**Hand-over after the customer visit: six-axis collaborative robot arm**

The customer builds small assembly and screwdriving cells where people work beside the robot without a fence. They want an arm that loads parts and drives screws. We expect to sell 3,000 a year.

**Work**
- Payload 5 kg, gripper included.
- With the tool pointing down at bench level, reach at least 800 mm from the base's vertical axis.
- Base and tool axes turn at least 300° each way, the other four at least 150°. Every axis reaches 180°/s.
- Repeatability ±0.05 mm. Two shifts a day.
- If power fails at standstill, the load may sink no more than 20 mm.
- Operators teach positions by guiding the arm by hand.

**Fits**
- Existing pedestals: top 190 mm across, four M8 threads equally spaced on a 148 mm circle, and two 6 mm dowels on that circle, each 10 mm off the centre line between bolts.
- Tool flange to ISO 9409-1-50-4-M6. Grippers plug in beside it with an eight-pin M8 connector: 24 V at 0.7 A, four digital and two analogue lines.
- Our control cabinet gives 48 V DC, 200 W on average and 2 kW for a moment, and speaks CAN.

**Limits**
- At most 27 kg, so that two fitters can hang it.
- IP54: dust and splashed water, indoors.
- ISO 10218-1 applies.
- A technician must be able to replace any failed joint on site with hand tools.
- Works cost no more than €7,000.

**Who makes it**

We are a robot builder with our own machine shop, electronics line and assembly hall. Suppliers nearby offer sheet metal, forging, extrusion, plastics and rubber moulding, all the usual casting methods, powder metal, stamping, springs, heat treatment, coating and printing. Drives, bearings and connectors come from catalogues.

The designer's answer:

**1. What the outstretched arm asks**

The links come first. The upper arm is 408 mm, the forearm 376 mm and the last wrist offset 102.5 mm: 886.5 mm from shoulder axis to tool axis with the tool pointing down. At the required 800 mm the elbow is still bent by about 57°, clear of the straight position where control is poor.

The shoulder (J2) has the worst load. With the wrist stretched, the tool face lies 0.92 m out:
- payload: 5 × 9.81 × 0.92 = 45 N·m
- arm: about 16 kg centred 0.43 m out, 16 × 9.81 × 0.43 = 67 N·m
- together: 112 N·m

The first wrist joint (J4) carries 5 × 9.81 × 0.139 = 6.8 N·m, or about 9 with the wrist's own weight.

**2. Six self-contained joints in two sizes**

Motors in the base with belts to the wrist would make a light arm, but replacing a joint would mean stripping the belts. Each joint is therefore a closed T-shaped module with its own motor, gear, brake, encoders and drive board.

One size for all six would need the fewest tools. But a large module weighs some 3.3 kg more than a small one, so three of them at the wrist add 10 kg and take the arm from 24 to 34 kg. Six tailored sizes would triple the casting dies, against the cost aim. Three large and three small modules are the compromise.

**3. Gearing without backlash**

A planetary reducer with 3 arc-minutes of play would move the tool 0.8 mm at 0.92 m. Strain wave units avoid that, and their crossed roller bearing also carries the arm. At 101:1:

| | J1–J3 | J4–J6 |
|---|---|---|
| Steady need | J2 112 N·m; J3 about 47; J1 only acceleration | J4 about 9 N·m; J5 about 5; J6 only an off-axis load |
| Gear, rated / peak | 87 / 204 N·m | 10 / 36 N·m |
| Motor | 85 × 23, 2.4 N·m | 50 × 14, 0.42 N·m |
| Speed | 223°/s | 237°/s |

At J2 the motor gives 2.4 × 101 × 0.65 (efficiency) = 158 N·m without a pause, provided the closed housing sheds the heat, which has to be tested. The gear is above its rating there but below its permitted average of 140. A larger gear would enlarge every large housing, so I keep this one for now; whether its shorter life bears two shifts a day is open.

A 19-bit encoder reads the output itself through a tube fixed to the output flange. One step is 0.011 mm at 0.92 m.

**4. Holding the load when power fails**

A spring pushes a pin between four teeth on the rotor. In the large joint a pin needs only a 16 mm solenoid, where a friction brake needs a coil round the shaft. The price is some sinking: with one pin at most 90° of rotor, 90/101 = 0.89° or 0.0156 rad at each joint. At full stretch J2, J3 and J4 would add up: 0.0156 × (923 + 515 + 139) = 25 mm at the tool, more than the 20 mm allowed; a load centred 100 mm past the flange, on levers 80 mm longer, would sink 28 mm. Each large joint therefore has a second pin with its own solenoid, half a tooth pitch round from the first. With 45° of rotor, or 0.0078 rad, at J2 and J3 the tool sinks 0.0078 × (923 + 515) + 0.0156 × 139 = 13 mm, and the load past the flange 0.0078 × (1,003 + 595) + 0.0156 × 219 = 16 mm. What the pins' delay and the toothed ring's slip under the blow add to this, the rings' strength and the pins' drop at full speed have to be tested.

The toothed ring is clamped between oiled faces, so an overload slips it and spares the gear. In the large joint, 430 N × 2 faces × 0.15 × 21 mm = 2.7 N·m, or about 270 N·m at the output. If friction falls to 0.1 it still holds about 180. If it rises to 0.2, about 365 reaches the gear, only 1% under the 369 that it bears for a moment, so the spread of friction has to be measured before release.

**5. Joining modules from the side**

Motor and gear block any screw from behind, and only 4 mm separates the output flange from its barrel, too little to insert a 14 mm screw. So ten M4 screws (M3 in the wrist) stand in the next link beforehand. Their heads pass through keyholes, a 9° or 11° twist seats them, and an open wrench tightens them through the gap. A rubber band then covers it.

The washers bear on keyhole edges at 160 to 180 MPa, so these flanges are 7075-T6.

**6. Wires inside, on every axis**

An external hose would snag people and parts. Slip rings in six joints would strain the cost. Four loose wires, two for 48 V and two for CAN, pass through each gear in a steel tube, 10.8 mm clear at its bushes in the large joints and 5.8 mm in the small. A moulded support on each board takes the tie, so twisting stops before the terminals. Slack loops in the foot and tool ring spread the two longest turns.

Power wires are 2.5 mm² as far as the elbow, then 0.75 and 0.22 mm², each step behind a fuse.

**7. Links and skins**

- **Housings, caps, rear plates:** die-cast A380. At 9,000 of each size a year the dies pay. Walls have draft, ribs carry the screws, and machined faces get 0.6 mm of stock.
- **Upper arm:** 85 × 5 mm 6061 tube, nearly the largest that fits inside the ten screw heads. At the seats, where 4 mm of wall remains, the 204 N·m peak gives 204,000 / 19,700 = 10 MPa, or about 31 beside the collar screws' holes, against some 95 in fatigue, so stiffness governs. Moulded collars slide up to uncover the screws.
- **Forearm:** 75 × 4 mm tube with bonded flanges.
- **Elbow:** a hollow bend that no steel core can leave, so it is A356, gravity die-cast round a sand core.
- **Foot:** a 172 mm disc, 28 mm high. Nearly every face needs turning, so it starts as bar.
- **Tool end:** turned ring and body, with the flange, connector, teach button and tool board.

**8. Keeping out dust and splashes**

Foam gaskets seal the caps and rubber bands the joint gaps. Lip seals and O-rings keep the gear grease in.

**Making**
- Cast: housings, caps, rear plates, elbow.
- Turned: foot, flanges, rotor shafts, brake hubs, clutch nuts, tool end.
- Sawn and bored: arm tubes. Sawn, turned and ground: cable tubes.
- Moulded: collars, sliding rings, bushes, supports, grips; bands in rubber.
- Stamped: toothed rings. Sintered: preload rings. Die-cut: gaskets.
- Bought: gear units, motors, bearings, seals, springs, solenoids, encoders, connectors, screws.

**Assembly and service**
1. Press the seal into the housing and bond in the stator.
2. Set the clutch on the bench, build up the rotor, lower it in and close it with the rear plate; then add motor encoder and brake solenoids.
3. From the front fit gear unit, sliding ring, output flange and cable tube.
4. Fit board, output encoder and cable support.
5. Couple modules from the foot outward, threading the wires at each stage.
6. Locate, tighten, cover the gaps, tie the wires and close the caps.

A board comes out from under the cap once its wires, cable support, encoder ring and screws are undone. A joint comes out by its couplings.

**Check against the brief**
- **5 kg:** torque met with the load centred at the tool face, 112 N·m against the 140 permitted; gear life open: (87/112)³ = 0.47 of rated life if the gear always turns under that load at its rated speed. A load centred 100 mm past the flange asks 11 N·m of J4 before the wrist's own weight and about 13 with it, above its rated 10: (10/13)³ = 0.46 of rated life. Both gears' hours have to be worked out from the cells' duty cycle before release, and a gear that falls short must grow; steady work with a gripper of that length, wrist stretched, is then to be tested.
- **Reach:** met, 895 mm from the base axis, side offset included.
- **Turns:** met, ±360° and ±175°. Near full fold the wrist would strike the shoulder, and with the upper arm hanging straight down its collar would touch the foot, so the controller's software has to bar those poses.
- **180°/s:** not yet shown; the motors are wound for 223 and 237°/s, but loaded speed is to be worked out and tested.
- **±0.05 mm, two shifts, hand guiding:** to be tested.
- **20 mm sinking:** to be tested. At full stretch the pins' spacing allows 13 mm at the tool face and 16 mm for a load centred 100 mm past it, which leaves 4 mm for the pins' delay and the toothed ring's slip.
- **Pedestal and tool flange:** met; the foot is 172 mm across with its holes on 148 mm, and the flange has four M6 on 50 mm.
- **Gripper supply and lines:** met, 0.8 A.
- **48 V, CAN:** met. **200 W average, 2 kW peak:** to be tested. Three large joints at peak torque and 180°/s would draw 3 × 204 × 3.14 / 0.65 = 3.0 kW, so the controller must cap their sum.
- **27 kg:** met, 24 kg.
- **IP54:** to be tested, once the seams at the upper arm's flanges and in the tool end, bare in the model, are given a seal.
- **ISO 10218-1:** missed. Collisions are sensed only from motor current. One failed reading could let the arm press on someone, so before release force and speed need a second, independent watch that can stop the arm by itself. Its sensors and circuit have still to be worked out, and it will cost room and money on the drive boards. How hard the arm presses when it meets a person is then to be measured. Hand guiding also calls for an enabling device and an emergency stop near the tool; the model has only a plain teach button there, so both must be added.
- **Joint replacement on site:** met; the couplings need only hand tools.
- **€7,000:** not costed. Two module sizes, die casting and plain wires serve it.

Other weak spots:
- The model lacks the second, independent watch on force and speed.
- At J6 the wires twist about 1,400° per metre and need a life test.
- No earth wire passes the joints; safety rests on the extra-low voltage.
- J1 and J6 remember their turn only in memory.
- The elbow's thick flange is slow to set, so it is cast against chills and the first castings are X-rayed.

design.py (build123d, millimetres) builds the pieces and their assembly, and ends with product, the parts list, where each made piece names the folder of its shop programs. Its other words: bodies: what moves as one, the first standing still; joins: how the copies of a body hold; joints: a tree, each at 0 in the pose drawn; holds_by: the pair that keeps a setting, or hand, or load; stops: copies that meet at the end of a range; couples: gears, screws, belts and cables; cables: drawn only; order: each copy with the way it comes from, and how far; show: about six seconds of the product at work; stands: false if it is held, hung or bolted down; mounted: what a wall, door or bench holds; yearly: how many are made in a year; spec: the ratings, loads, sizes and flows of such a product; drives: what moves each axis; tools: tool points with their payload; unit: two parts of one bought reducer or screw. Part 1 of 3:

FILE: design.py
"""Six-axis collaborative arm, 5 kg payload: three large and three small joint modules, two tubes, an elbow, a foot and a tool end."""

import functools
import math

from build123d import *


# ---------------------------------------------------------------- axes
SHOULDER_HEIGHT = 98.5
SHOULDER_OFFSET = 140.5
UPPER_ARM = 408
ELBOW_OFFSET = 121.5
FOREARM = 376
WRIST_OFFSET = 102.5
TOOL_OFFSET = 94
AXES = ("J1", "J2", "J3", "J4", "J5", "J6")
POSE = dict(zip(AXES, (0, -44, 76, 0, 90, -5)))
TRAVEL = dict(zip(AXES, (360, 175, 175, 175, 175, 360)))
RATIO = 101  # 200 teeth on the held flexspline, 202 on the circular spline

# ---------------------------------------------------------------- fits and threads
SLIP = 0.04  # off a pilot in a turned bore
PLATE_PLAY = 0.12  # off a coupling plate in its milled recess
BOND = 0.06  # play of a bonded seat
TIGHT = 0.01  # on a bearing journal
ENCODER_PLAY = 0.02  # off the ground seats of the encoder rings
# Gear unit, rear plate, rear bearing and wave generator sit so closely, and the housing's motor end is bored on a collet in its gear seat:
# with all plays to one side and 0.01 of run-out, the wave generator stands 0.023 off the gear's axis.
PILOT_PLAY = 0.01
GEAR_UNDER = 0.02  # the gear unit's pilot, h7
LEAD_IN = 0.4
EDGE_BREAK = 0.3  # on milled and drilled edges that a hand meets
STOCK = 0.6  # on die-cast faces that are machined
DRAFT = 1
SLANT = 15  # of each barrel's rear rim
RIM_BEAD, RIM_BEAD_HEIGHT = 0.7, 3
PITCH = {2: 0.4, 2.5: 0.45, 3: 0.5, 4: 0.7, 6: 1}
CLEARANCE = {2: 2.4, 2.5: 2.9, 3: 3.4, 4: 4.5}
CAP_HEAD = {2: (3.8, 1.5), 2.5: (4.5, 2), 3: (5.5, 2.5), 4: (7, 3)}  # ISO 4762: head, key
HEX_HEAD = {3: (5.5, 2), 4: (7, 2.8)}  # ISO 4017: across flats, height
CAPTIVE_WASHER = {3: (6, 0.5), 4: (8, 0.8)}  # ISO 10673 type S, 300 HV: outside, thickness
POST_HEX = {2.5: (5, 5), 3: (5.5, 5), 4: (7, 6)}  # standoffs: across flats, stud
COUNTERBORE = {3: 6, 4: 7.5}
HEAD_SUNK = 0.4  # screw heads end so far under a mating face
TAP_LEAD = 2.2  # pitches at a tap's tip that cut no full thread
O_RING_GROOVE = {1: (1.3, 0.75), 1.5: (2, 1.15)}  # by cord: width, depth; squeezed by a quarter, filled to four fifths
COUPLING_STEP = 30
COUPLING_ANGLES = [a for a in range(0, 360, COUPLING_STEP) if a % 180]  # ten screws; the locating screw takes the gap at 0

# ---------------------------------------------------------------- shared by all joints
RING_WALL = 1  # sliding ring
RING_LAP = 1.5  # how far it reaches into the housing
RING_PLAY = 0.3
BAND_STRETCH = 1.5  # a rubber band's bore is so much under its seat
GASKET, GASKET_SET = 2, 1.35  # closed-cell EPDM, free and squeezed
CAP_LIP = 3
CAP_WALL = 3
PILOT_DEPTH = 1.8  # of the rear plate in the ribs
BRAKE_TEETH = 4
CLUTCH_PLAY = 0.2  # of the preload ring on the brake hub
STAR_PLAY = 0.04  # of the toothed ring, so that the hub backs its rim when the pin strikes
PRELOAD_RING = 2
NUT_PITCH, NUT_RELIEF = 0.75, 1.2  # the clutch nut's thread, and the groove that it ends in
TOOTH_FILLET = 8
PIN_TIGHT = 0.02  # off the plunger's hole; the rollers are 0 to 0.01 under size
PIN_CLEAR = 0.6  # over the toothed ring, when the pin is drawn in
ROTOR_FLOAT = 0.3  # until its wave washer lies flat
SOLENOID_PITCH = 0.75
MOTOR_PLUG_ANGLE = 90
TUBE_SCREWS = 4
BOARD = 1.6
READER = (5, 5, 1)
READ_GAP = 1
ENCODER_SCREW, ENCODER_HUB = 2, 3  # an encoder ring's set screw, and the wall that it sits in
SOCKET, SOCKET_PITCH, SOCKET_MATED = (4.5, 6, 6), 2, 8  # JST PH, two ways
BUS_SOCKET, BUS_PITCH, BUS_MATED = (4.15, 5.75, 4.2), 1.25, 7.3  # JST GH, two ways, latching
BUS_PLUG = 3.75  # wide: 5.6 over its corners, so a finished lead passes the wrist's bushes ahead of the power wires
BUS_WIRE, TOOL_WIRE, BRAKE_WIRE = 1, 1.1, 0.9
BUSH_LENGTH, BUSH_WALL, BUSH_TIGHT = 5, 0.6, 0.35
GRIP, GRIP_TIGHT, GRIP_BARB = 3, 0.2, 0.5  # the wire grip: thickness, squeeze on each side, and how far its barbs stand out
NOTCH_DRAFT = 3  # of the rear plate's notches
SUPPORT_BAR, SUPPORT_DECK, SUPPORT_LEG = 3, 2, 5  # the cable support: width and thickness of its bar, diameter of its legs
SUPPORT_SCREW, SUPPORT_NUT_D, SUPPORT_NUT = 2, 4.3, 2
TIE_WIDTH, TIE_STRAP, TIE_HEAD = 2.5, 1, 4


class Joint:
    """A module's own frame: the origin where barrel and branch cross, z toward the cap, x along the branch."""

    def __init__(j):
        j.plate_z = j.branch - j.offset  # back of the keyhole plate
        j.front_z = j.plate_z + j.gap
        j.face_z = j.plate_z - j.plate
        j.face_x = j.branch - j.plate
        j.face = Location(Plane((j.face_x, 0, 0), (0, 0, 1), (1, 0, 0)))
        j.ring_d = j.gear_d + 2 * RING_WALL
        j.spline_z = j.face_z + j.flange
        j.seat_z = j.spline_z + j.gear_length
        j.race_z = j.spline_z + j.spline_width + 1
        j.cam_z = j.spline_z + j.cam_recess
        j.bearing_z = j.seat_z + j.seal_width + 2
        j.magnet_z = j.bearing_z + j.bearing_width + 3
        j.stack_z = j.magnet_z + 2
        j.hub_z = j.stack_z + j.stack + j.hub_start
        j.nut_z = j.hub_z + j.hub_land
        j.clutch_spring_z = j.nut_z + j.nut
        j.clutch_bore = j.hub_d + 1
        j.nut_length = j.nut + j.clutch_spring / 2
        j.preload_z = j.clutch_spring_z + j.clutch_spring
        j.relief_z = j.preload_z - 0.2 - NUT_RELIEF
        j.toothed_z = j.preload_z + PRELOAD_RING
        j.clutch_z = j.toothed_z + j.brake_ring
        j.rear_z = j.clutch_z + j.hub_flange + 1
        j.rear_bearing_z = j.rear_z + 0.5
        j.washer_z = j.rear_bearing_z + j.bearing_width
        j.washer_height = j.washer + ROTOR_FLOAT
        j.deck_z = j.rear_z + j.rear
        j.board_z = j.deck_z + j.spacer
        j.parts_z = j.board_z + BOARD
        j.motor_ring_z = j.board_z - READER[2] - READ_GAP
        j.output_ring_z = j.parts_z + READER[2] + READ_GAP
        j.tube_z = (j.face_z + 1, j.output_ring_z + j.encoder_height + 0.4)
        j.tube_bearing_z = j.motor_ring_z - j.tube_bearing_width
        j.outlet = Rot(0, 0, j.outlet_turn)  # the wires leave the cable tube along this frame's -x
        j.bar_x = j.tie_x - TIE_HEAD / 2 - SUPPORT_BAR / 2
        j.legs = [(j.bar_x, side * j.leg_y) for side in (1, -1)]
        j.post_z = j.deck_z + j.post
        j.cap_seat_z = j.post_z + j.screw - 0.5
        j.lead_z = j.stack_z + j.stack + j.winding / 2
        j.rib_angles = [(k + 0.5) * 360 / j.gear_screws for k in range(j.gear_screws)]

    def rim_plane(j, above=0.0):
        return Plane(Pos(0, 0, j.rim + above / math.cos(math.radians(SLANT))) * Rot(0, -SLANT, 0))


class LargeJoint(Joint):
    size, offset = "Large", SHOULDER_OFFSET
    rated, peak, speed = 87, 204, 223
    barrel, nose, branch_d, branch, gap, rim, blend = 118, 116, 115, 70, 4, 44, 6
    sweep = ((-62, 2), (-40, 7), (-15, 22), (10, 29), (35, 20), (62, -3))  # the styling step: x, height above the front
    nose_bead = ((0, 4), (0.5, 4.8), (0.5, 5.4), (0, 6.2))  # the fine bead inside it: rise, height above the front
    cap_top, cap_d, cap_edge, bead, bead_d = 81, 113, 7, 6.5, 121
    post_circle, post_angles = 96, (45, 135, 225, 315)
    # coupling
    plate_d, plate, flange, bolt_circle, screw, bolt_length, keyhole, twist, lock_screw, lock_length = 109, 6, 11.5, 98, 4, 14, 8.6, 9, 3, 8
    ring_bore = 109.4  # at the sliding ring's rear end, where it is gated and its wall is thickest
    # casting
    bore, partition, sleeve, rib, face_rib, face_rings, window = 111, 6, 4, 7, 3, (19, 22, 40, 43), 16
    # gear unit, size 25
    gear_d, gear_length, gear_circle, gear_screws, gear_screw_length, race_d, brim = 110, 34, 102, 12, 30, 92, 3.3
    spline_d, spline_width, spline_circle, spline_screws, spline_screw_length, pitch_d = 85, 10, 77, 16, 25, 63.5
    cam_bore, cam_recess, cam_hub, clip_groove, clip, key, key_length = 22, 4, 13, 21, 1.2, 3, 10
    brim_bore, brim_o_ring, spline_o_ring, cord = 88, 91, 66, 1.5
    # rotor, bearings 6805 and seals
    journal, bearing_d, bearing_width, inner_ring_d, washer = 25, 37, 7, 28.8, 0.5
    washer_free, preload = 2.1, 220  # N; 180 with the narrowest bearings, and the wave generator pushes back with 165 at peak torque
    shaft_end, shaft_tail, shaft_bore, seal_d, nose_seal_d, seal_width = 20, 24, 16, 32, 26, 4
    # motor 85 x 23
    stator_d, stack, winding, stator_bore, magnet_bore, stator_rim, lead = 85, 23, 5.5, 63, 51, 2.2, 2.4
    # brake
    hub_d, hub_start, hub_land, hub_flats, hub_flange, nut_thread, nut, nut_hole = 33, 0.7, 1.5, 31, 2.3, 32, 3.5, 3
    brake_d, brake_ring, tooth_d, tooth_root, tooth_tip = 50, 1.5, 68, 14, 3
    # The clutch is run in on the bench, and its nut set so that it slips at 2.7 N m, 270 at the joint: 430 N on two oiled faces at radius 21 and friction 0.15.
    # At friction 0.1 that is 183, and 173 after 0.1 of wear: 1.5 times the 115 that the level arm asks with its load 100 past the flange.
    # At friction 0.2 it is 365, under the 369 that the gear bears for a moment.
    clutch_strip, clutch_spring, clutch_free, clutch_force = 0.7, 2, 3.8, 430  # a wave spring of 235 N/mm, at 1210 MPa
    solenoid_d, solenoid_height, solenoid_thread, solenoid_r, pin, pin_length, stroke = 16, 18, 10, 31.5, 5, 19.8, 2.5
    brakes = {"brake": (315, 280), "second brake": (270, 265)}  # angles of solenoid and plug; half a tooth pitch apart, the pins stop the rotor within 45 degrees
    # rear plate and posts
    rear_d, rear, rear_circle, rear_angles, rear_screw_length = 106, 6.5, 98, (75, 165, 255, 345), 14
    post, spacer, spacer_screw, spacer_circle, spacer_angles = 40, 20, 3, 90, (25, 145, 200, 295)
    # cable tube and encoders
    tube_d, tube_wall, tube_seat, disc_d, disc, disc_circle, disc_screw, disc_screw_length = 15, 1.5, 14, 41, 3, 34, 2.5, 8
    tube_bearing_d, tube_bearing_width, tube_ring_d = 21, 4, 16.9  # 6702
    encoder_d, encoder_height, motor_ring, reader_r = 34, 6, 9.5, 14.5
    # board, terminals and wires
    board_d, notch, notch_r, power_wire, power_lane, bus_lane, lead_lane = 103, 17, 45, 2.8, 49.5, 51.5, 48.5
    terminal, terminal_pitch, terminal_entry, window_terminal_r, tube_terminal_r = (16, 19, 21.5), 9.52, 5, 40, 34
    window_bus, tube_bus, fused_outlet = (38, -15), (-28, -15), (-34, 15)
    outlet_turn, tie_x, leg_y, support_z, support_screw_length = 0, -11.2, 15.5, 70.5, 25
    motor_plug, motor_pitch, motor_plug_r = (7, 15, 18), 5, 19


class SmallJoint(Joint):
    size, offset = "Small", WRIST_OFFSET
    rated, peak, speed = 10, 36, 237
    barrel, nose, branch_d, branch, gap, rim, blend = 77, 75.5, 75, 50, 4.5, 30, 4
    sweep = ((-41, 5), (-26, 10), (-10, 19), (4, 21), (22, 15), (41, 1))
    nose_bead = ()
    cap_top, cap_d, cap_edge, bead, bead_d = 57.5, 74.5, 2, 4, 80
    post_circle, post_angles = 60, (60, 180, 300)
    # coupling
    plate_d, plate, flange, bolt_circle, screw, bolt_length, keyhole, twist, lock_screw, lock_length = 70, 4.5, 8.5, 61, 3, 10, 6.8, 11, 2.5, 6
    ring_bore = 69.8  # it backs over the gear screws' heads
    # casting
    bore, partition, sleeve, rib, face_rib, face_rings, window = 72, 4, 3, 6, 2, (12, 14, 24, 26), 10
    # gear unit, size 14
    gear_d, gear_length, gear_circle, gear_screws, gear_screw_length, race_d, brim = 70, 23.5, 64, 8, 22, 54, 2.4
    spline_d, spline_width, spline_circle, spline_screws, spline_screw_length, pitch_d = 50, 6, 44, 8, 16, 35.6
    cam_bore, cam_recess, cam_hub, clip_groove, clip, key, key_length = 14, 3, 11, 13.4, 1, 2, 8
    brim_bore, brim_o_ring, spline_o_ring, cord = 52, 56, 37, 1
    # rotor, bearings 6803 and seals
    journal, bearing_d, bearing_width, inner_ring_d, washer = 17, 26, 5, 19.9, 0.35
    washer_free, preload = 1.5, 90  # N; 65 at the least, against 52
    shaft_end, shaft_tail, shaft_bore, seal_d, nose_seal_d, seal_width = 12, 16, 9.8, 23, 18, 3
    # motor 50 x 14
    stator_d, stack, winding, stator_bore, magnet_bore, stator_rim, lead = 50, 14, 4, 35, 26, 1.6, 1.4
    # brake
    hub_d, hub_start, hub_land, hub_flats, hub_flange, nut_thread, nut, nut_hole = 23, 1.5, 1.2, 21, 1.8, 22, 2.5, 2
    brake_d, brake_ring, tooth_d, tooth_root, tooth_tip = 34, 1, 48, 9, 2.4
    clutch_strip, clutch_spring, clutch_free, clutch_force = 0.3, 1.5, 3.6, 70  # set to 30 N m at the joint (20 to 41): the load asks 9, the gear bears 70
    solenoid_d, solenoid_height, solenoid_thread, solenoid_r, pin, pin_length, stroke = 11, 13, 6, 22, 3, 15.8, 2
    brakes = {"brake": (315, 280)}
    # rear plate and posts
    rear_d, rear, rear_circle, rear_angles, rear_screw_length = 68, 5.5, 61, (22.5, 157.5, 202.5, 337.5), 10
    post, spacer, spacer_screw, spacer_circle, spacer_angles = 30, 15, 2.5, 57, (40, 140, 260)
    # cable tube and encoders
    tube_d, tube_wall, tube_seat, disc_d, disc, disc_circle, disc_screw, disc_screw_length = 9, 1, 8, 30, 2, 24, 2, 6
    tube_bearing_d, tube_bearing_width, tube_ring_d = 14, 4.5, 10.3  # 679
    encoder_d, encoder_height, motor_ring, reader_r = 22, 5, 8.5, 9.5
    # board, terminals and wires
    board_d, notch, notch_r, power_wire, power_lane, bus_lane, lead_lane = 66, 13, 26, 1.7, 30.8, 32.7, 30.5
    terminal, terminal_pitch, terminal_entry, window_terminal_r, tube_terminal_r = (7.6, 7, 9), 3.5, 3, 24.5, 23.5
    window_bus, tube_bus, fused_outlet = (22.5, -9.5), (-21, -9), (-20, 9)
    outlet_turn, tie_x, leg_y, support_z, support_screw_length = 35, -7.3, 11, 50.3, 16
    motor_plug, motor_pitch, motor_plug_r = (5.2, 11, 13), 3.5, 12.5


LARGE, SMALL = LargeJoint(), SmallJoint()
SIZE = dict(zip(AXES, (LARGE,) * 3 + (SMALL,) * 3))
# The bundle in each cable tube: its joint's size and its power wires. Wires thinner than the joint's own leave by the board's fused outlet
BUNDLES = {"Shoulder": (LARGE, LARGE.power_wire), "Elbow": (LARGE, SMALL.power_wire), "Wrist": (SMALL, SMALL.power_wire), "Tool": (SMALL, TOOL_WIRE)}
BUNDLE = dict(zip(AXES, ("Shoulder", "Shoulder", "Elbow", "Wrist", "Wrist", "Tool")))

# ---------------------------------------------------------------- cap tops
FIN_PITCH, FIN_GROOVE, FIN_DEPTH, FIN_GROOVES = 5.2, 2.8, 2, 19
FIN_FIELD = ((2.5 * FIN_PITCH, 47), (-3.5 * FIN_PITCH, 17))  # the plain field among the fins: x, half its width
CROWN_D, CROWN = 68, 1.2  # raised top of the small cap
FACET_Y, FACET_ANGLE = 28, 28  # the flats beside it

# ---------------------------------------------------------------- foot
FOOT_D, FOOT_FLANGE, FOOT_NECK = 172, 18, 124
FOOT_CIRCLE, FOOT_HOLE = 148, 8.5
FOOT_DOWEL, FOOT_DOWEL_OFFSET = 6, 10
FOOT_WELL, FOOT_FLOOR = 84, 2.5
FOOT_FACE = SHOULDER_HEIGHT + LARGE.face_z
INLET_BORE, INLET_FLAT, INLET_SUNK = 12, 20, 2
INLET_THREAD, INLET_PITCH, INLET_LENGTH, INLET_COLLAR, INLET_WAY = 15, 1, 21, 18, 12  # push-pull socket
INLET_Z = INLET_COLLAR / 2 + 0.3
INLET_CONTACTS = {"power": (3, 1.1, 2.4), "bus": (0.9, -3, 1.2)}  # diameter, below the axis, to each side
INLET_CUP = 4  # length of their solder cups
MOUNT_X, MOUNT_SIDE, MOUNT_BASE, MOUNT_HEIGHT = -22, 19, 1.2, 4.3  # the tie mount on the well's floor
FOOT_LOOP_R, FOOT_LOOP_Z = 38, 13  # the wires' slack in the well

# ---------------------------------------------------------------- upper arm
UPPER_D = 85
UPPER_WALL = 5
COLLAR_HEIGHT, COLLAR_SHOULDER, COLLAR_LIP_D = 33, 17, 90
COLLAR_SCREW, COLLAR_SCREW_Z, COLLAR_SCREW_ANGLE = 3, 27, 140
COLLAR_WALL, COLLAR_SEAT_R, COLLAR_SCREW_LENGTH = 2.5, 44.5, 10
COLLAR_PLAY = 0.6  # it slides up the painted tube to uncover the flange's screws
UPPER_FLANGE, UPPER_FLANGE_BORE, UPPER_PLUG_D, UPPER_PLUG, UPPER_SCREW_LENGTH = 8, 66, 77, 30, 16
UPPER_LENGTH = UPPER_ARM - 2 * (LARGE.face_x + UPPER_FLANGE)

# ---------------------------------------------------------------- elbow and forearm
FOREARM_D = SMALL.branch_d
FOREARM_WALL = 4
ELBOW_FACE_Z = ELBOW_OFFSET + LARGE.face_z
ELBOW_FACE_X = 64.5
ELBOW_FULLNESS = 2.4  # 2 would be a quarter ellipse
ELBOW_WALL, ELBOW_FLANGE, ELBOW_MOUTHS = 5.5, 11, (86, 50)
ELBOW_STOCK = 1.5
ELBOW_BAND_D, ELBOW_BAND = LARGE.ring_d, 5  # the second band, beside the joint's own
ELBOW_BAND_Z = ELBOW_FACE_Z + LARGE.plate - ELBOW_BAND
TRIM = SMALL.gap
WRENCH_GAP, PLUG_LENGTH, PLUG_BORE, PLUG_WALL = 3.6, 20, 44, 4
FOREARM_LENGTH = FOREARM - SMALL.branch - ELBOW_FACE_X - SMALL.plate - 2 * TRIM
ELBOW_FACES = ((LARGE, Pos(0, 0, ELBOW_FACE_Z) * Rot(0, 0, 180)), (SMALL, Location(Plane((ELBOW_FACE_X, 0, 0), (0, -1, 0), (1, 0, 0)))))

# ---------------------------------------------------------------- tool end: ISO 9409-1-50-4-M6
TOOL_D, TOOL_SPIGOT_D, TOOL_SPIGOT = 75, 63, 7
TOOL_RECESS_D, TOOL_RECESS = 31.5, 8
TOOL_CIRCLE, TOOL_THREAD, TOOL_DOWEL, TOOL_DOWEL_DEPTH = 50, 6, 6, 6
TOOL_FULL_THREAD = 9
TOOL_TAPPED = TOOL_FULL_THREAD + TAP_LEAD * PITCH[TOOL_THREAD]
TOOL_DRILLED = TOOL_TAPPED + 1.6 * PITCH[TOOL_THREAD]
TOOL_DOWEL_ANGLE = 45  # from the radial socket
TOOL_SEAM_Z = -63
TOOL_RING_BORE, TOOL_ROOM, TOOL_PILOT, TOOL_LEDGE_Z, TOOL_WELL, TOOL_FLOOR_Z = 47, 55, 1.5, -79, 40, -83
TOOL_SCREWS, TOOL_SCREW, TOOL_SCREW_HEAD, TOOL_SCREW_LENGTH, TOOL_SCREW_CIRCLE = 12, 2.5, 5.6, 12, 62
TOOL_BOARD_D, TOOL_BOARD_CIRCLE, TOOL_BOARD_ANGLES = 53, 46, (67.5, 202.5, 315)
TOOL_POWER, TOOL_BUS, TOOL_LINES = (-14, 5), (-13, -4), (9, 0)  # sockets on the tool board
TOOL_SUPPORT_X = 5  # the wrist's cable support stands on it too, so far off centre
TOOL_LOOP_R, TOOL_LOOP_Z = 21, -61.5  # the wires' slack in the tool ring
LINES_SOCKET, LINES_PITCH, LINES_MATED = (4.2, 13.2, 4.2), 1.25, 5.7  # JST GH, eight ways
PORT_Z, PORT_THREAD, PORT_PITCH, PORT_FLAT, PORT_REACH, PORT_CAP_D = -71.5, 8, 0.5, 36.5, 47, 12
BUTTON_ANGLE, BUTTON_BEZEL_D, BUTTON_BEZEL, BUTTON_D = 300, 12, 2, 8.5  # the teach button
BUTTON_TRAVEL, BUTTON_PLUG_R = 0.5, 15


# ================================================================ modelling helpers
def rise(run, degrees=DRAFT):
    return run * math.tan(math.radians(degrees))


def polar(radius, degrees):
    return radius * math.cos(math.radians(degrees)), radius * math.sin(math.radians(degrees))


def spaced(count, start=0):
    return [start + 360 * k / count for k in range(count)]


def around(circle, angles, z=0, down=False):
    """Places on a bolt circle; down: they look toward -z."""
    return [Rot(0, 0, a) * Pos(circle / 2, 0, z) * Rot(180 * down, 0, 0) for a in angles]


def radial(radius, z, angle=0):
    """A place on a round wall, looking outward."""
    return Rot(0, 0, angle) * Pos(radius, 0, z) * Rot(0, 90, 0)


def half_section(*corners):
    """The sketch of a round piece from corners (diameter, z), (diameter, z, chamfer) or (diameter, z, "R", radius)."""
    with BuildSketch(Plane.XZ) as outline:
        with BuildLine():
            Polyline(*[(d / 2, z) for d, z, *_ in corners], close=True)
        make_face()
        for d, z, *edge in corners:
            if edge:
                corner = outline.vertices().sort_by_distance((d / 2, z, 0))[0]
                fillet(corner, edge[1]) if edge[0] == "R" else chamfer(corner, edge[0])
    return outline.sketch


def ring_section(bore, outside, z0, z1, edge=0):
    broken = (edge,) if edge else ()
    return half_section((bore, z0, *broken), (outside, z0, *broken), (outside, z1, *broken), (bore, z1, *broken))


def o_ring_groove(bore, cord, z):
    """The groove of an O-ring, under the face at z."""
    width, depth = O_RING_GROOVE[cord]
    return ring_section(bore + cord - width, bore + cord + width, z - depth, z)


STANDING, HANGING = (Align.CENTER, Align.CENTER, Align.MIN), (Align.CENTER, Align.CENTER, Align.MAX)


def drilled(d, depth):
    Cylinder(d / 2, depth, align=HANGING, mode=Mode.SUBTRACT)


def tap_drill_depth(d, depth):
    return depth + 3 * PITCH[d]


def tapped(d, depth):
    """A blind thread with its deeper core hole."""
    drilled(d, depth)
    drilled(d - PITCH[d], tap_drill_depth(d, depth))


def thread_depth(d):
    return 2 * d + 1.5


def sector(inner, outer, span, rib, corner):
    """A pocket between two radial ribs that stand span apart, about the x axis."""
    with BuildSketch() as pocket:
        Circle(outer)
        Circle(inner, mode=Mode.SUBTRACT)
        apex = rib / 2 / math.sin(math.radians(span / 2))
        reach, side = polar(2 * outer, span / 2)
        Polygon((apex, 0), (apex + reach, -side), (apex + reach, side), align=None, mode=Mode.INTERSECT)
        fillet(pocket.vertices(), corner)
    return pocket.sketch


# ================================================================ the coupling between modules
def lock_seat(j):
    """Radius at which a wrist's locating screw bears with its head, and a large joint's headless one ends."""
    return j.branch_d / 2 - 0.7


def lock_hole(j):
    return j.lock_screw + 0.2


def lock_spot(j):
    return CAP_HEAD[j.lock_screw][0] + 1 if j is SMALL else lock_hole(j)


def cut_mounting_face(j, face, through=0):
    """The recess for a keyhole plate, its ten threads, and the hole of the locating screw."""
    recess = half_section((0, 0), (j.plate_d, 0), (j.plate_d, j.plate, LEAD_IN), (j.branch_d + 6, j.plate), (j.branch_d + 6, j.plate + 3), (0, j.plate + 3))
    revolve(face * recess, face.z_axis, mode=Mode.SUBTRACT)
    with Locations(*[face * place for place in around(j.bolt_circle, COUPLING_ANGLES)]):
        drilled(j.screw, through) if through else tapped(j.screw, thread_depth(j.screw))
    with Locations(face * radial(lock_seat(j), j.plate / 2)):
        drilled(lock_hole(j), 3)
        Cylinder(lock_spot(j) / 2, 8, align=STANDING, mode=Mode.SUBTRACT)


def cut_keyholes(j, z):
    """Ten keyholes in the plate whose face lies at z, and the thread of the locating screw."""
    with BuildSketch(Plane.XY.offset(z)) as keyholes:
        for angle in COUPLING_ANGLES:
            SlotArc(Edge.make_circle(j.bolt_circle / 2, start_angle=angle, end_angle=angle + j.twist), CLEARANCE[j.screw])
            with Locations(polar(j.bolt_circle / 2, angle + j.twist)):
                Circle(j.keyhole / 2)
    extrude(keyholes.sketch, amount=j.plate, dir=(0, 0, 1), mode=Mode.SUBTRACT)
    cut_lock_thread(j, z)


def cut_lock_thread(j, z):
    with Locations(radial(j.plate_d / 2, z + j.plate / 2)):
        tapped(j.lock_screw, thread_depth(j.lock_screw))


def neck_d(j):
    return j.spline_d + 3.5


# ================================================================ housing
@functools.cache
def housing_skin(j):
    """Barrel and branch, blended, with the slanted, beaded rim and the styling step."""
    length = 4 * j.branch
    with BuildPart() as skin:
        Cylinder(j.barrel / 2, length, rotation=(0, 0, 180))
        with BuildSketch(Plane.YZ):
            Circle(j.branch_d / 2)
        extrude(amount=j.branch + STOCK)
        fillet([e for e in skin.edges() if e.geom_type not in (GeomType.CIRCLE, GeomType.LINE)], j.blend)
        with BuildPart() as bead:
            Cylinder(j.barrel / 2 + RIM_BEAD, length, rotation=(0, 0, 180))
            split(bisect_by=j.rim_plane(-RIM_BEAD_HEIGHT))
            chamfer(bead.faces().filter_by(GeomType.PLANE).sort_by(Axis.Z)[0].edges(), 2 * RIM_BEAD)
        split(bisect_by=j.rim_plane(), keep=Keep.BOTTOM)
        split(bisect_by=Plane.XY.offset(j.front_z - STOCK))
        with BuildPart(mode=Mode.SUBTRACT):
            with BuildSketch(Plane.XZ):
                with BuildLine():
                    wave = Spline(*[(x, j.front_z + height) for x, height in j.sweep])
                    Polyline(wave @ 1, (j.sweep[-1][0], j.face_z), (j.sweep[0][0], j.face_z), wave @ 0)
                make_face()
            extrude(amount=j.barrel, both=True)
            nose = half_section((0, -length), (j.nose, -length), *[(j.nose + 2 * up, j.front_z + height) for up, height in j.nose_bead], (j.nose, 0), (0, 0))
            revolve(Rot(0, 0, 180) * nose, Axis.Z, mode=Mode.SUBTRACT)
    return skin.part


def lip_d(j):
    """Bore of the shoulder that an outer ring stops on."""
    return j.inner_ring_d + 1.6


def boss_d(j):
    return j.bearing_d + 2 * j.sleeve


def mouth(j):
    """Diameter and end of the counterbore that the sliding ring backs into."""
    return j.ring_d + 2 * RING_PLAY, j.front_z + j.gap + RING_LAP


def gear_room(j):
    """What the front slide leaves hollow."""
    mouth_d, mouth_z = mouth(j)
    start, floor, d = j.front_z - STOCK, j.seat_z - STOCK, j.gear_d - STOCK
    return half_section((0, start), (mouth_d - STOCK, start), (mouth_d - 2 * STOCK, mouth_z - STOCK), (d, mouth_z - STOCK),
                        (d - 2 * rise(floor - mouth_z), floor, "R", 1), (lip_d(j) - STOCK, floor), (lip_d(j) - 2 * STOCK, j.bearing_z), (0, j.bearing_z))


@functools.cache
def motor_room(j):
    """What the rear slide leaves hollow: the stator's sleeve, the pockets between its ribs, and the way of the motor leads."""
    floor, ribs, top = j.seat_z + j.partition, j.rear_z + PILOT_DEPTH, j.rim + j.barrel / 4
    boss, shoulder, clear = j.bearing_z + j.bearing_width + 0.5, j.stack_z + STOCK, j.stator_d - j.stator_rim - 0.4
    wall, ledge = j.bore - 2 * rise(j.rim - ribs), j.rear_z + STOCK
    with BuildPart() as room:
        revolve(half_section(
            (0, j.bearing_z), (lip_d(j) - 2 * STOCK, j.bearing_z), (lip_d(j) - STOCK, j.bearing_z + STOCK), (j.bearing_d - 2 * STOCK, j.bearing_z + STOCK),
            (j.bearing_d - STOCK, boss), (boss_d(j), boss, "R", 0.8), (boss_d(j) + 1, floor, "R", 1.5), (clear - 1, floor, "R", 1.5), (clear, shoulder),
            (j.stator_d - STOCK - 2 * rise(ledge - shoulder), shoulder), (j.stator_d - STOCK, ledge), (j.rear_d - 2 * STOCK, ledge), (j.rear_d - STOCK, ribs), (wall, ribs),
            (j.bore + 2 * rise(top - j.rim), top), (0, top)), Axis.Z)
        outline = sector(j.stator_d / 2 + j.sleeve, wall / 2 - 0.2, 360 / j.gear_screws, j.sleeve, 2)
        pocket = extrude(Pos(0, 0, ribs) * outline, amount=floor - ribs, taper=DRAFT, mode=Mode.PRIVATE)
        with BuildPart():
            with PolarLocations(0, j.gear_screws):
                add(pocket)
            for angles, z in ((j.rear_angles, ribs + 1), (set(j.rib_angles) - set(j.rear_angles), j.seat_z + 4 * j.screw)):  # the ribs swell where screws go in
                with BuildSketch(Plane.XY.offset(z)):
                    with Locations(*around(j.rear_circle, angles)):
                        Rectangle(j.barrel / 4, j.rib)
                extrude(amount=floor - z - 1, taper=-DRAFT, mode=Mode.SUBTRACT)
        with BuildSketch(Plane.XY.offset(ribs)):
            with Locations(*around(j.stator_d + j.sleeve, [MOTOR_PLUG_ANGLE])):
                Rectangle(j.sleeve + 5, j.motor_plug[1] - 1.5)
        extrude(amount=j.stack_z + j.stack - ribs, taper=2 * DRAFT)
    return room.part


@functools.cache
def face_room(j):
    """What the branch's slide leaves hollow: two rings of pockets between ribs, down to the barrel, and the wire window."""
    centre, first, second, third = j.face_rings
    top, depth, corner = Pos(0, 0, STOCK), 0.7 * j.face_x, 0.7 * j.face_rib
    with BuildPart() as room:
        revolve(half_section((0, STOCK), (j.plate_d - 2 * STOCK, STOCK), (j.plate_d - STOCK, j.plate + STOCK), (0, j.plate + STOCK)), Axis.Z)
        for outline, angles in ((sector(first, second, COUPLING_STEP, j.face_rib, corner), range(45, 316, COUPLING_STEP)),
                                (sector(first, second, 2 * COUPLING_STEP, j.face_rib, corner), [0]),
                                (sector(third, j.plate_d / 2 - 1.5, COUPLING_STEP, j.rib - 0.5, corner), range(15, 360, COUPLING_STEP))):
            pocket = extrude(top * outline, amount=-depth, taper=DRAFT, mode=Mode.PRIVATE)
            with Locations(*around(0, angles)):
                add(pocket)
        with Locations(top):
            Cone(centre - rise(depth, 2), centre, depth, align=HANGING)
        with Locations(j.face.inverse()):
            Cylinder(j.barrel / 2, 4 * j.branch, rotation=(0, 0, 180), mode=Mode.SUBTRACT)
        with BuildSketch(Plane(top)):
            SlotCenterPoint(((second - j.window / 2 - 2) / 2, 0), (0, 0), j.window)
        extrude(amount=j.bore / 2 - 3.5 - j.face_x, taper=1.5)
    return j.face * room.part


@functools.cache
def housing_casting(j):
    with BuildPart() as casting:
        add(housing_skin(j))
        revolve(gear_room(j), Axis.Z, mode=Mode.SUBTRACT)
        add(motor_room(j), mode=Mode.SUBTRACT)
        add(face_room(j), mode=Mode.SUBTRACT)
    return casting.part


def housing_bores(j):
    """All that is turned out of the barrel: front face, mouth, gear seat, seal and bearing seats, stator seat, the rear plate's pilot."""
    mouth_d, mouth_z = mouth(j)
    seal_z, boss, ribs = j.seat_z + j.seal_width, j.bearing_z + j.bearing_width + 0.5, j.rear_z + PILOT_DEPTH
    seat = j.gear_d - GEAR_UNDER + PILOT_PLAY  # K6
    return half_section(
        (0, j.plate_z), (j.barrel + 8, j.plate_z), (j.barrel + 8, j.front_z), (mouth_d, j.front_z, 0.3), (mouth_d, mouth_z), (seat, mouth_z, LEAD_IN),
        (seat, j.seat_z), (j.seal_d, j.seat_z, LEAD_IN), (j.seal_d, seal_z), (lip_d(j), seal_z), (lip_d(j), j.bearing_z), (j.bearing_d, j.bearing_z),
        (j.bearing_d, boss - LEAD_IN), (j.bearing_d + 4 * LEAD_IN, boss + LEAD_IN), (j.bearing_d + 4 * LEAD_IN, j.stack_z), (j.stator_d + BOND, j.stack_z),
        (j.stator_d + BOND, j.rear_z, LEAD_IN), (j.rear_d, j.rear_z), (j.rear_d, ribs - LEAD_IN), (j.rear_d + 4 * LEAD_IN, ribs + LEAD_IN), (0, ribs + LEAD_IN))


def make_housing(j):
    with BuildPart() as housing:
        add(housing_casting(j))
        revolve(housing_bores(j), Axis.Z, mode=Mode.SUBTRACT)
        cut_mounting_face(j, j.face)
        with Locations(*around(j.gear_circle, j.rib_angles, j.seat_z, down=True), *around(j.rear_circle, j.rear_angles, j.rear_z)):
            tapped(j.screw, thread_depth(j.screw))
    return housing.part


# ================================================================ cap and gasket
def cut_facets(z):
    """The two sloping flats beside a small cap's top, for a top at height z."""
    for side in (1, -1):
        split(bisect_by=Plane(Pos(0, side * FACET_Y, z) * Rot(-side * FACET_ANGLE, 0, 0)), keep=Keep.BOTTOM)


def cap_low(j):
    return j.rim - rise(j.bead_d / 2, SLANT) - CAP_LIP


@functools.cache
def cap_room(j):
    """The inside, with a boss over each post"""
    low, ceiling = cap_low(j), j.cap_top - CAP_WALL - (FIN_DEPTH if j is LARGE else 0)
    inside, pocket = j.rear_d + 0.8, COUNTERBORE[j.screw] + 1
    with BuildPart() as room:
        revolve(half_section((0, low), (inside, low), (inside - 2 * rise(ceiling - low, 1.5), ceiling, "R", j.cap_edge / 2), (0, ceiling)), Axis.Z)
        if j is SMALL:
            cut_facets(ceiling)
        with BuildSketch(Plane.XY.offset(ceiling + 1)):
            with Locations(*around(j.post_circle + pocket, j.post_angles)):
                SlotCenterToCenter(pocket, pocket + 4.5)
        extrude(amount=j.post_z - ceiling - 1, taper=4, mode=Mode.SUBTRACT)
    return room.part


@functools.cache
def cap_casting(j):
    low, shoulder, pocket = cap_low(j), j.cap_top - (CROWN if j is SMALL else 0), COUNTERBORE[j.screw] + 1
    with BuildPart() as cap:
        revolve(half_section((0, low), (j.barrel, low), (j.cap_d, shoulder, "R", j.cap_edge), (0, shoulder)), Axis.Z)
        with BuildPart() as bead:
            revolve(half_section((0, low), (j.bead_d + 0.4, low), (j.bead_d + 0.4 - 2 * rise(shoulder - low), shoulder), (0, shoulder)), Axis.Z)
            split(bisect_by=j.rim_plane(GASKET_SET + j.bead), keep=Keep.BOTTOM)
            fillet(bead.faces().filter_by(GeomType.PLANE).sort_by(Axis.Z)[-1].edges(), 1.5)
        split(bisect_by=j.rim_plane(GASKET_SET))
        with BuildPart():  # the lip that enters the barrel
            revolve(half_section((0, low), (j.bore - 1, low), (j.bore - 1 + 2 * rise(shoulder - low), shoulder), (0, shoulder)), Axis.Z)
            split(bisect_by=j.rim_plane(GASKET_SET - CAP_LIP))
            split(bisect_by=j.rim_plane(GASKET_SET + 1), keep=Keep.BOTTOM)
        if j is SMALL:
            revolve(half_section((0, shoulder), (CROWN_D + CROWN, shoulder), (CROWN_D, j.cap_top), (0, j.cap_top)), Axis.Z)
            cut_facets(j.cap_top)
        else:
            with BuildSketch(Plane.XY.offset(j.cap_top)):
                with GridLocations(FIN_PITCH, 1, FIN_GROOVES, 1):
                    Rectangle(FIN_GROOVE, j.barrel)
                (x0, y0), (x1, y1) = FIN_FIELD
                Polygon((x0, -y0), (x0, y0), (x1, y1), (x1, -y1), align=None, mode=Mode.SUBTRACT)
            extrude(amount=-FIN_DEPTH, taper=10, mode=Mode.SUBTRACT)
        add(cap_room(j), mode=Mode.SUBTRACT)
        with BuildSketch(Plane.XY.offset(j.cap_top + 1)):  # screw pockets; on the small cap they open to the rim
            with Locations(*around(j.post_circle + 2 * pocket * (j is SMALL), j.post_angles)):
                SlotCenterToCenter(2 * pocket, pocket) if j is SMALL else Circle(pocket / 2 + 0.2)
        extrude(amount=j.cap_seat_z - j.cap_top - 1, taper=4, mode=Mode.SUBTRACT)
    return cap.part


def make_cap(j):
    with BuildPart() as cap:
        add(cap_casting(j))
        with Locations(*around(j.post_circle, j.post_angles, j.cap_seat_z)):
            drilled(CLEARANCE[j.screw], j.screw)
    return cap.part


def gasket_radii(j):
    return j.barrel / 2 + 0.5, j.bore / 2


def make_cap_gasket(j):
    with BuildPart() as gasket:
        with BuildSketch():
            for radius, mode in zip(gasket_radii(j), (Mode.ADD, Mode.SUBTRACT)):
                Ellipse(radius / math.cos(math.radians(SLANT)), radius, mode=mode)
        extrude(amount=GASKET)
    return gasket.part


# ================================================================ output side
def disc_z(j):
    """Floor of the recess for the tube flange."""
    return j.face_z + HEAD_SUNK + j.disc_screw + j.disc


def spline_seat_z(j):
    return j.face_z + HEAD_SUNK + j.screw


def output_flange_section(j):
    lip = j.spline_z + 2
    return half_section(
        (j.disc_d + 0.5, j.face_z, 0.3), (j.plate_d - PLATE_PLAY, j.face_z, LEAD_IN), (j.plate_d - PLATE_PLAY, j.plate_z), (neck_d(j), j.plate_z), (neck_d(j), lip, 0.3),
        (j.spline_d + SLIP, lip, LEAD_IN), (j.spline_d + SLIP, j.spline_z), (j.nose_seal_d, j.spline_z, LEAD_IN), (j.nose_seal_d, disc_z(j)), (j.disc_d + 0.5, disc_z(j)))


def make_output_flange(j):
    with BuildPart() as flange:
        revolve(output_flange_section(j), Axis.Z)
        revolve(o_ring_groove(j.spline_o_ring, j.cord, j.spline_z), Axis.Z, mode=Mode.SUBTRACT)
        cut_keyholes(j, j.face_z)
        with Locations(*around(j.spline_circle, spaced(j.spline_screws, 180 / j.spline_screws), j.face_z, down=True)):
            drilled(COUNTERBORE[j.screw], spline_seat_z(j) - j.face_z)
            drilled(CLEARANCE[j.screw], j.flange)
        with Locations(*around(j.disc_circle, spaced(TUBE_SCREWS), j.spline_z)):
            drilled(j.disc_screw, j.flange)
    return flange.part


def tube_flange_section(j):
    front, spigot = disc_z(j) - j.disc, j.spline_z - j.seal_width
    return half_section((j.tube_d + BOND, j.tube_z[0]), (j.tube_d + 5, j.tube_z[0], 0.3), (j.tube_d + 5, front), (j.disc_d, front, 0.3), (j.disc_d, disc_z(j)),
                        (j.nose_seal_d - SLIP, disc_z(j)), (j.nose_seal_d - SLIP, spigot, 0.3), (j.tube_d + BOND, spigot, 0.3))


def make_tube_flange(j):
    with BuildPart() as flange:
        revolve(tube_flange_section(j), Axis.Z)
        with Locations(*around(j.disc_circle, spaced(TUBE_SCREWS), disc_z(j))):
            drilled(CLEARANCE[j.disc_screw], j.disc)
    return flange.part


def cable_tube_section(j, outside, seat):
    """The encoder ring stops on the shoulder, which sets its reading gap."""
    bore, (front, rear) = j.tube_d - 2 * j.tube_wall, j.tube_z
    return half_section((bore, front), (outside, front), (outside, j.output_ring_z), (seat, j.output_ring_z), (seat, rear), (bore, rear))


def make_cable_tube(j):
    with BuildPart() as tube:
        revolve(cable_tube_section(j, j.tube_d, j.tube_seat - ENCODER_PLAY), Axis.Z)
    return tube.part


def make_cable_bush(j):
    seat, bore = j.tube_d - 2 * j.tube_wall + BUSH_TIGHT, j.tube_d - 2 * (j.tube_wall + BUSH_WALL)
    with BuildPart() as bush:
        revolve(half_section((bore - 0.1, -BUSH_LENGTH), (seat, -BUSH_LENGTH, 0.3), (seat, 0), (j.tube_seat, 0), (j.tube_seat, 1), (bore, 1, "R", 0.8)), Axis.Z)
    return bush.part


def make_sliding_ring(j):
    with BuildPart() as ring:
        end = j.front_z + RING_LAP
        revolve(half_section((j.gear_d, j.plate_z), (j.ring_d, j.plate_z), (j.ring_d - 0.2, end, 0.2), (j.ring_bore, end)), Axis.Z)
    return ring.part


def band_section(seat, outside, z0, z1):
    bore = seat - BAND_STRETCH
    return half_section((bore, z0), (outside, z0, "R", 0.5), (outside, z1, "R", 0.5), (bore, z1))


def make_sealing_band(j):
    """Stretched over the sliding ring, it fills the wrench gap."""
    with BuildPart() as band:
        revolve(band_section(j.ring_d, j.nose + 0.6, 0, j.gap), Axis.Z)
    return band.part


# ================================================================ rotor and brake
def key_seats(j):
    """Diameter and middle of the seats of wave generator and brake hub."""
    return (j.cam_bore, j.cam_z + j.cam_hub / 2), (j.journal, (j.hub_z + j.rear_bearing_z) / 2)


def key_depth(j):
    return 0.6 * j.key  # DIN 6885


def rotor_shaft_section(j, grinding=0):
    """grinding: what the lathe leaves on the diameter of each seat."""
    land, cam, journal, magnets, encoder = (d + grinding for d in (j.shaft_end, j.cam_bore - PILOT_PLAY, j.journal + TIGHT, j.magnet_bore - BOND, j.shaft_tail - ENCODER_PLAY))
    nose, shoulder, collar, tail = j.spline_z - j.seal_width + 0.5, j.bearing_z + j.bearing_width, j.magnet_z - 1.5, j.motor_ring_z - j.motor_ring
    pocket, relief = j.tube_bearing_d - TIGHT - grinding, j.tube_bearing_d - 2  # for the cable tube's bearing
    edge, lead, groove = 0.3 + grinding / 2, 0.6 + grinding / 2, j.cam_z - j.clip - 0.1
    root = ("R", 0.5) if grinding else ()  # round for the quench, then ground out
    return half_section(
        (j.shaft_bore, nose), (land, nose, lead), (land, j.spline_z + 0.5, *root), (cam, j.spline_z + 0.5, edge),
        (cam, groove), (j.clip_groove, groove), (j.clip_groove, j.cam_z), (cam, j.cam_z), (cam, j.cam_z + j.cam_hub, *root),
        (journal, j.cam_z + j.cam_hub, lead), (journal, shoulder, *root), (j.inner_ring_d - 0.4, shoulder), (j.inner_ring_d - 0.4, collar, "R", 1),
        (j.magnet_bore + 3, collar, 0.3), (j.magnet_bore + 3, j.magnet_z), (magnets, j.magnet_z, *root), (magnets, j.hub_z, edge), (journal, j.hub_z, *root),
        (journal, tail - 1), (journal - 0.2, tail), (encoder, tail), (encoder, j.motor_ring_z, edge),
        (pocket, j.motor_ring_z, edge), (pocket, j.tube_bearing_z, *root), (relief, j.tube_bearing_z), (relief, j.tube_bearing_z - 0.5), (j.shaft_bore, j.tube_bearing_z - 0.5))


def make_rotor_shaft(j):
    with BuildPart() as shaft:
        revolve(rotor_shaft_section(j), Axis.Z)
        for d, z in key_seats(j):
            with BuildSketch(Plane(radial(d / 2 - key_depth(j), z))):
                SlotOverall(j.key_length, j.key)
            extrude(amount=j.key, mode=Mode.SUBTRACT)
    return shaft.part


def keyway_top(j, bore):
    return bore / 2 + j.key - key_depth(j) + 0.2


def cut_keyway(j, bore):
    Box(keyway_top(j, bore), j.key, 4 * j.branch, align=(Align.MIN, Align.CENTER, Align.CENTER), mode=Mode.SUBTRACT)


def brake_hub_section(j):
    bore, seat, collar, back = j.journal + SLIP, j.hub_d - STAR_PLAY, j.inner_ring_d + 1.6, j.clutch_z + j.hub_flange
    relief, shoulder = j.nut_thread - NUT_RELIEF, j.relief_z + NUT_RELIEF
    return half_section((bore, j.hub_z, LEAD_IN), (j.nut_thread, j.hub_z, 0.5), (j.nut_thread, j.relief_z), (relief, j.relief_z), (relief, shoulder), (j.nut_thread, shoulder), (seat, shoulder + 0.5),
                        (seat, j.clutch_z), (j.brake_d, j.clutch_z), (j.brake_d, back, 0.3), (collar, back), (collar, j.rear_bearing_z, 1), (bore, j.rear_bearing_z))


def hub_flats_z(j):
    """The flats run on past the preload ring, so that it follows wear."""
    return j.toothed_z + 0.5


def make_brake_hub(j):
    with BuildPart() as hub:
        revolve(brake_hub_section(j), Axis.Z)
        with Locations(*around(j.hub_flats, (90, 270), hub_flats_z(j))):
            Box(j.hub_d, j.hub_d, j.hub_d, align=(Align.MIN, Align.CENTER, Align.MAX), mode=Mode.SUBTRACT)
        cut_keyway(j, j.journal)
    return hub.part


def clutch_nut_section(j, bore):
    """Its spigot centres the spring."""
    spigot = j.clutch_bore - CLUTCH_PLAY
    return half_section((bore, 0), (j.brake_d, 0), (j.brake_d, j.nut, 0.2), (spigot, j.nut), (spigot, j.nut_length), (bore, j.nut_length))


def spanner_holes(j):
    return around((j.nut_thread + j.brake_d) / 2, spaced(2), j.nut)


def make_clutch_nut(j):
    """A pin spanner sets the spring's force by it, and thread locker keeps the setting; the preload ring keeps the slip torque off it."""
    with BuildPart() as nut:
        revolve(clutch_nut_section(j, j.nut_thread), Axis.Z)
        with Locations(*spanner_holes(j)):
            drilled(j.nut_hole, j.nut)
    return nut.part


def toothed_outline(j):
    root, tip = math.sqrt(j.brake_d**2 - j.tooth_root**2) / 2 - 0.5, j.tooth_d / 2
    with BuildSketch() as star:
        Circle(j.brake_d / 2)
        with PolarLocations((root + tip) / 2, BRAKE_TEETH):
            Polygon(((root - tip) / 2, -j.tooth_root / 2), ((tip - root) / 2, -j.tooth_tip / 2), ((tip - root) / 2, j.tooth_tip / 2), ((root - tip) / 2, j.tooth_root / 2), align=None)
        fillet(star.vertices().sort_by_distance((0, 0, 0))[:2 * BRAKE_TEETH], TOOTH_FILLET)
        fillet(star.vertices().sort_by_distance((0, 0, 0))[-2 * BRAKE_TEETH:], 1)
    return star.sketch

def make_toothed_ring(j):
    """A light star of spring steel, the only piece that the pin stops dead. From full speed that is 0.7 J and 3 to 4.7 kN in the large joints:
    950 MPa at most in rim and tooth, of strip that bears 1400, and 1550 in the hardened pin."""
    with BuildPart() as ring:
        extrude(toothed_outline(j), amount=j.brake_ring)
        Hole(j.hub_d / 2)
    return ring.part


def preload_bore(j):
    with BuildSketch() as bore:
        Circle((j.hub_d + CLUTCH_PLAY) / 2)
        Rectangle(j.brake_d, j.hub_flats + CLUTCH_PLAY, mode=Mode.INTERSECT)
    return bore.sketch


def make_preload_ring(j):
    """It turns with the hub's flats, and the oil in its pores keeps the clutch's faces wet."""
    with BuildPart() as ring:
        Cylinder(j.brake_d / 2, PRELOAD_RING, align=STANDING)
        extrude(preload_bore(j), amount=PRELOAD_RING, mode=Mode.SUBTRACT)
    return ring.part


# ================================================================ rear plate and board
def notch_outline(j, angles):
    with BuildSketch() as notches:
        with Locations(*around(2 * j.notch_r + j.notch, angles)):
            RectangleRounded(j.notch, j.notch, 2)
    return notches.sketch


def rear_boss_z(j):
    return j.washer_z + j.washer_height + 3


@functools.cache
def rear_plate_casting(j):
    base, seat, top = j.rear_z - STOCK, j.washer_z + j.washer_height - STOCK, rear_boss_z(j)
    with BuildPart() as plate:
        revolve(half_section((j.bearing_d - STOCK, base), (j.rear_d + 2 * STOCK, base), (j.rear_d + STOCK, j.deck_z + STOCK), (boss_d(j) + 2 * STOCK, j.deck_z + STOCK, "R", 0.8),
                             (boss_d(j) + STOCK, top + STOCK), (lip_d(j) - 2 * STOCK, top + STOCK), (lip_d(j) - STOCK, seat), (j.bearing_d - 2 * STOCK, seat, "R", 0.8)), Axis.Z)
        extrude(Pos(0, 0, j.deck_z + 1) * notch_outline(j, (0, MOTOR_PLUG_ANGLE)), amount=-j.rear - 2, taper=NOTCH_DRAFT, mode=Mode.SUBTRACT)
    return plate.part


def rear_plate_section(j):
    seat, top, bore, pilot = j.washer_z + j.washer_height, rear_boss_z(j), j.bearing_d + PILOT_PLAY, j.rear_d - PILOT_PLAY
    return half_section((bore, j.rear_z, LEAD_IN), (pilot, j.rear_z, LEAD_IN), (pilot, j.deck_z), (boss_d(j), j.deck_z),
                        (boss_d(j), top, 0.5), (lip_d(j), top), (lip_d(j), seat), (bore, seat))


def make_rear_plate(j):
    with BuildPart() as plate:
        add(rear_plate_casting(j))
        revolve(rear_plate_section(j), Axis.Z, mode=Mode.INTERSECT)
        for circle, angles, d in ((j.rear_circle, j.rear_angles, CLEARANCE[j.screw]), (j.post_circle, j.post_angles, j.screw),
                                  (j.spacer_circle, j.spacer_angles, j.spacer_screw), (2 * j.solenoid_r, [angle for angle, _ in j.brakes.values()], j.solenoid_thread)):
            with Locations(*around(circle, angles, j.deck_z)):
                drilled(d, j.rear)
    return plate.part


def board_outline(j):
    with BuildSketch() as outline:
        Circle(j.board_d / 2)
        Circle(j.tube_d / 2 + 0.5, mode=Mode.SUBTRACT)
        add(notch_outline(j, [0]), mode=Mode.SUBTRACT)
        for angle, wide, wire in ((MOTOR_PLUG_ANGLE, j.motor_plug[1] - 1.5, j.lead), *[(plug, SOCKET[1] - 1.5, BRAKE_WIRE) for _, plug in j.brakes.values()]):  # the leads come up here
            with Locations(*around(j.board_d, [angle])):
                RectangleRounded(j.board_d - 2 * j.lead_lane + wire + 1, wide, 1, mode=Mode.SUBTRACT)
        with Locations(*around(j.post_circle + 10, j.post_angles)):
            SlotCenterToCenter(10, POST_HEX[j.screw][0] + 2, mode=Mode.SUBTRACT)
    return outline.sketch


def make_drive_board(j):
    with BuildPart() as board:
        extrude(board_outline(j), amount=BOARD)
        with Locations(*around(j.spacer_circle, j.spacer_angles, BOARD)):
            drilled(j.spacer_screw + 0.2, BOARD)
        with Locations(*[j.outlet * Pos(*leg, BOARD) for leg in j.legs]):
            drilled(SUPPORT_SCREW + 0.2, BOARD)
    return board.part


def make_cable_support(j):
    """A bar on two legs. The wires are tied to its tongue, so their twist ends there and not at terminal and plug."""
    under, tip = j.support_z - SUPPORT_DECK, j.tie_x + TIE_WIDTH / 2 + 0.2
    top, hole = SUPPORT_LEG / 2 + rise(under - j.parts_z), CLEARANCE[SUPPORT_SCREW] / 2
    with BuildPart() as support:
        with BuildSketch(Plane.XY.offset(under)):
            with Locations((j.bar_x, 0)):
                Rectangle(SUPPORT_BAR, 2 * j.leg_y)
                Rectangle(tip - j.bar_x, 2 * j.power_wire, align=(Align.MIN, Align.CENTER))
            with Locations((tip, 0)):
                Rectangle(0.8, 2 * j.power_wire + TIE_STRAP, align=(Align.MIN, Align.CENTER))
            with Locations(*j.legs):
                Circle(top + 0.3)
        extrude(amount=SUPPORT_DECK)
        with Locations(*[(*leg, under) for leg in j.legs]):
            Cone(SUPPORT_LEG / 2, top, under - j.parts_z, align=HANGING)
        with Locations(*[(*leg, j.support_z) for leg in j.legs]):
            Cone(hole + rise(j.support_z - j.parts_z, 0.6), hole, j.support_z - j.parts_z, align=HANGING, mode=Mode.SUBTRACT)
    return support.part


def make_wire_grip(j):
    """A soft block on the end of the stator's sleeve, with two barbs under the rear plate. The wires enter by its slit, which the plate's notch squeezes shut on them."""
    side = j.notch - 2 * (rise(j.rear + 1, NOTCH_DRAFT) - GRIP_TIGHT)
    with BuildPart() as grip:
        with BuildSketch():
            with Locations((j.notch_r + j.notch / 2, 0)):
                RectangleRounded(side, side, 2)
            Circle(j.bore / 2 - 0.5, mode=Mode.INTERSECT)
            with Locations((j.power_lane, 0)):
                SlotOverall(2 * j.power_wire + 0.1, j.power_wire, rotation=90, mode=Mode.SUBTRACT)
                Rectangle(j.notch, 2 * BUS_WIRE + 0.1, align=(Align.MIN, Align.CENTER), mode=Mode.SUBTRACT)
        extrude(amount=GRIP)
        with BuildSketch(Plane.YZ.offset(j.power_lane)):
            Polygon((side / 2 - 2.5, 0), (side / 2 - 2.3, -2), (side / 2 - GRIP_BARB, -2), (side / 2 + GRIP_BARB, 0), align=None)
            mirror(about=Plane.YZ)
        extrude(amount=2, both=True)
    return grip.part


def make_tool_board():
    with BuildPart() as board:
        Cylinder(TOOL_BOARD_D / 2, BOARD, align=STANDING)
        with Locations(*around(TOOL_BOARD_CIRCLE, TOOL_BOARD_ANGLES, BOARD)):
            drilled(TOOL_SCREW + 0.2, BOARD)
        with Locations(*[(TOOL_SUPPORT_X + x, y, BOARD) for x, y in SMALL.legs]):
            drilled(SUPPORT_SCREW + 0.2, BOARD)
    return board.part


# ================================================================ foot and links
def foot_section():
    top = FOOT_FACE + LARGE.plate
    return half_section((0, 0), (FOOT_D, 0, 0.5), (FOOT_D, FOOT_FLANGE, "R", 2), (FOOT_NECK, FOOT_FLANGE, "R", 1), (FOOT_NECK, top, "R", 2),
                        (LARGE.plate_d, top, LEAD_IN), (LARGE.plate_d, FOOT_FACE), (FOOT_WELL, FOOT_FACE, 0.5), (FOOT_WELL, FOOT_FLOOR), (0, FOOT_FLOOR))


FOOT_DOWELS = [(-FOOT_DOWEL_OFFSET, side * math.sqrt((FOOT_CIRCLE / 2) ** 2 - FOOT_DOWEL_OFFSET**2)) for side in (1, -1)]


def make_foot():
    with BuildPart() as foot:
        revolve(foot_section(), Axis.Z)
        cut_mounting_face(LARGE, FOOT_COUPLING)
        with PolarLocations(FOOT_CIRCLE / 2, 4, 45):
            Hole(FOOT_HOLE / 2)
        with Locations(*FOOT_DOWELS):
            Hole(FOOT_DOWEL / 2)
        with Locations(INLET):
            Box(2 * FOOT_FLANGE, INLET_FLAT, 2 * INLET_SUNK, align=STANDING, mode=Mode.SUBTRACT)
            drilled(INLET_THREAD, INLET_LENGTH + 2 * INLET_PITCH)
            drilled(INLET_THREAD - INLET_PITCH, INLET_LENGTH + 4 * INLET_PITCH)
            drilled(INLET_WAY, (FOOT_D - FOOT_WELL) / 2)
    return foot.part


COLLAR_SCREW_ANGLES = spaced(2, COLLAR_SCREW_ANGLE)


def collar_room():
    """What the mould's core leaves hollow, with a boss behind each screw"""
    base, inside = LARGE.plate, LARGE.branch_d - 2 * COLLAR_WALL
    with BuildPart() as room:
        revolve(half_section((0, base), (inside, base), (inside - 0.4, COLLAR_SHOULDER - 1, "R", 8), (UPPER_D - 1, COLLAR_HEIGHT - 5), (0, COLLAR_HEIGHT - 5)), Axis.Z)
        with BuildSketch(Plane.YZ):
            with Locations((0, COLLAR_SCREW_Z)):
                Trapezoid(7, 8, 93)
        extrude(amount=LARGE.branch_d, both=True, mode=Mode.SUBTRACT)
        revolve(half_section((0, base), (UPPER_D + COLLAR_PLAY + 0.5, base), (UPPER_D + COLLAR_PLAY, COLLAR_HEIGHT), (0, COLLAR_HEIGHT)), Axis.Z)
    return room.part


def collar_screw_room():
    """What a slide leaves hollow, along z from the screw's seat."""
    with BuildPart() as room:
        hole, head = CLEARANCE[COLLAR_SCREW], COUNTERBORE[COLLAR_SCREW]
        revolve(half_section((0, -2), (hole, -2), (hole, 0), (head, 0), (head + 2 * rise(30), 30), (0, 30)), Axis.Z)
    return room.part


def make_collar():
    base, outside = LARGE.plate + 0.2, LARGE.branch_d
    with BuildPart() as collar:
        revolve(half_section((0, base), (outside, base), (outside - 0.4, COLLAR_SHOULDER, "R", 11), (COLLAR_LIP_D + 0.2, COLLAR_HEIGHT - 4, "R", 6),
                             (COLLAR_LIP_D, COLLAR_HEIGHT, "R", 1.2), (0, COLLAR_HEIGHT)), Axis.Z)
        add(collar_room(), mode=Mode.SUBTRACT)
        pin = collar_screw_room()
        with Locations(*[radial(COLLAR_SEAT_R, COLLAR_SCREW_Z, angle) for angle in spaced(2)]):
            add(pin, mode=Mode.SUBTRACT)
    return collar.part


def upper_flange_section():
    end, plug = UPPER_FLANGE + UPPER_PLUG, UPPER_PLUG_D - BOND
    return half_section((UPPER_FLANGE_BORE, 0, 0.5), (LARGE.plate_d - PLATE_PLAY, 0, LEAD_IN), (LARGE.plate_d - PLATE_PLAY, UPPER_FLANGE, 0.3), (plug, UPPER_FLANGE),
                        (plug, end, 0.6), (UPPER_FLANGE_BORE, end, 0.5))
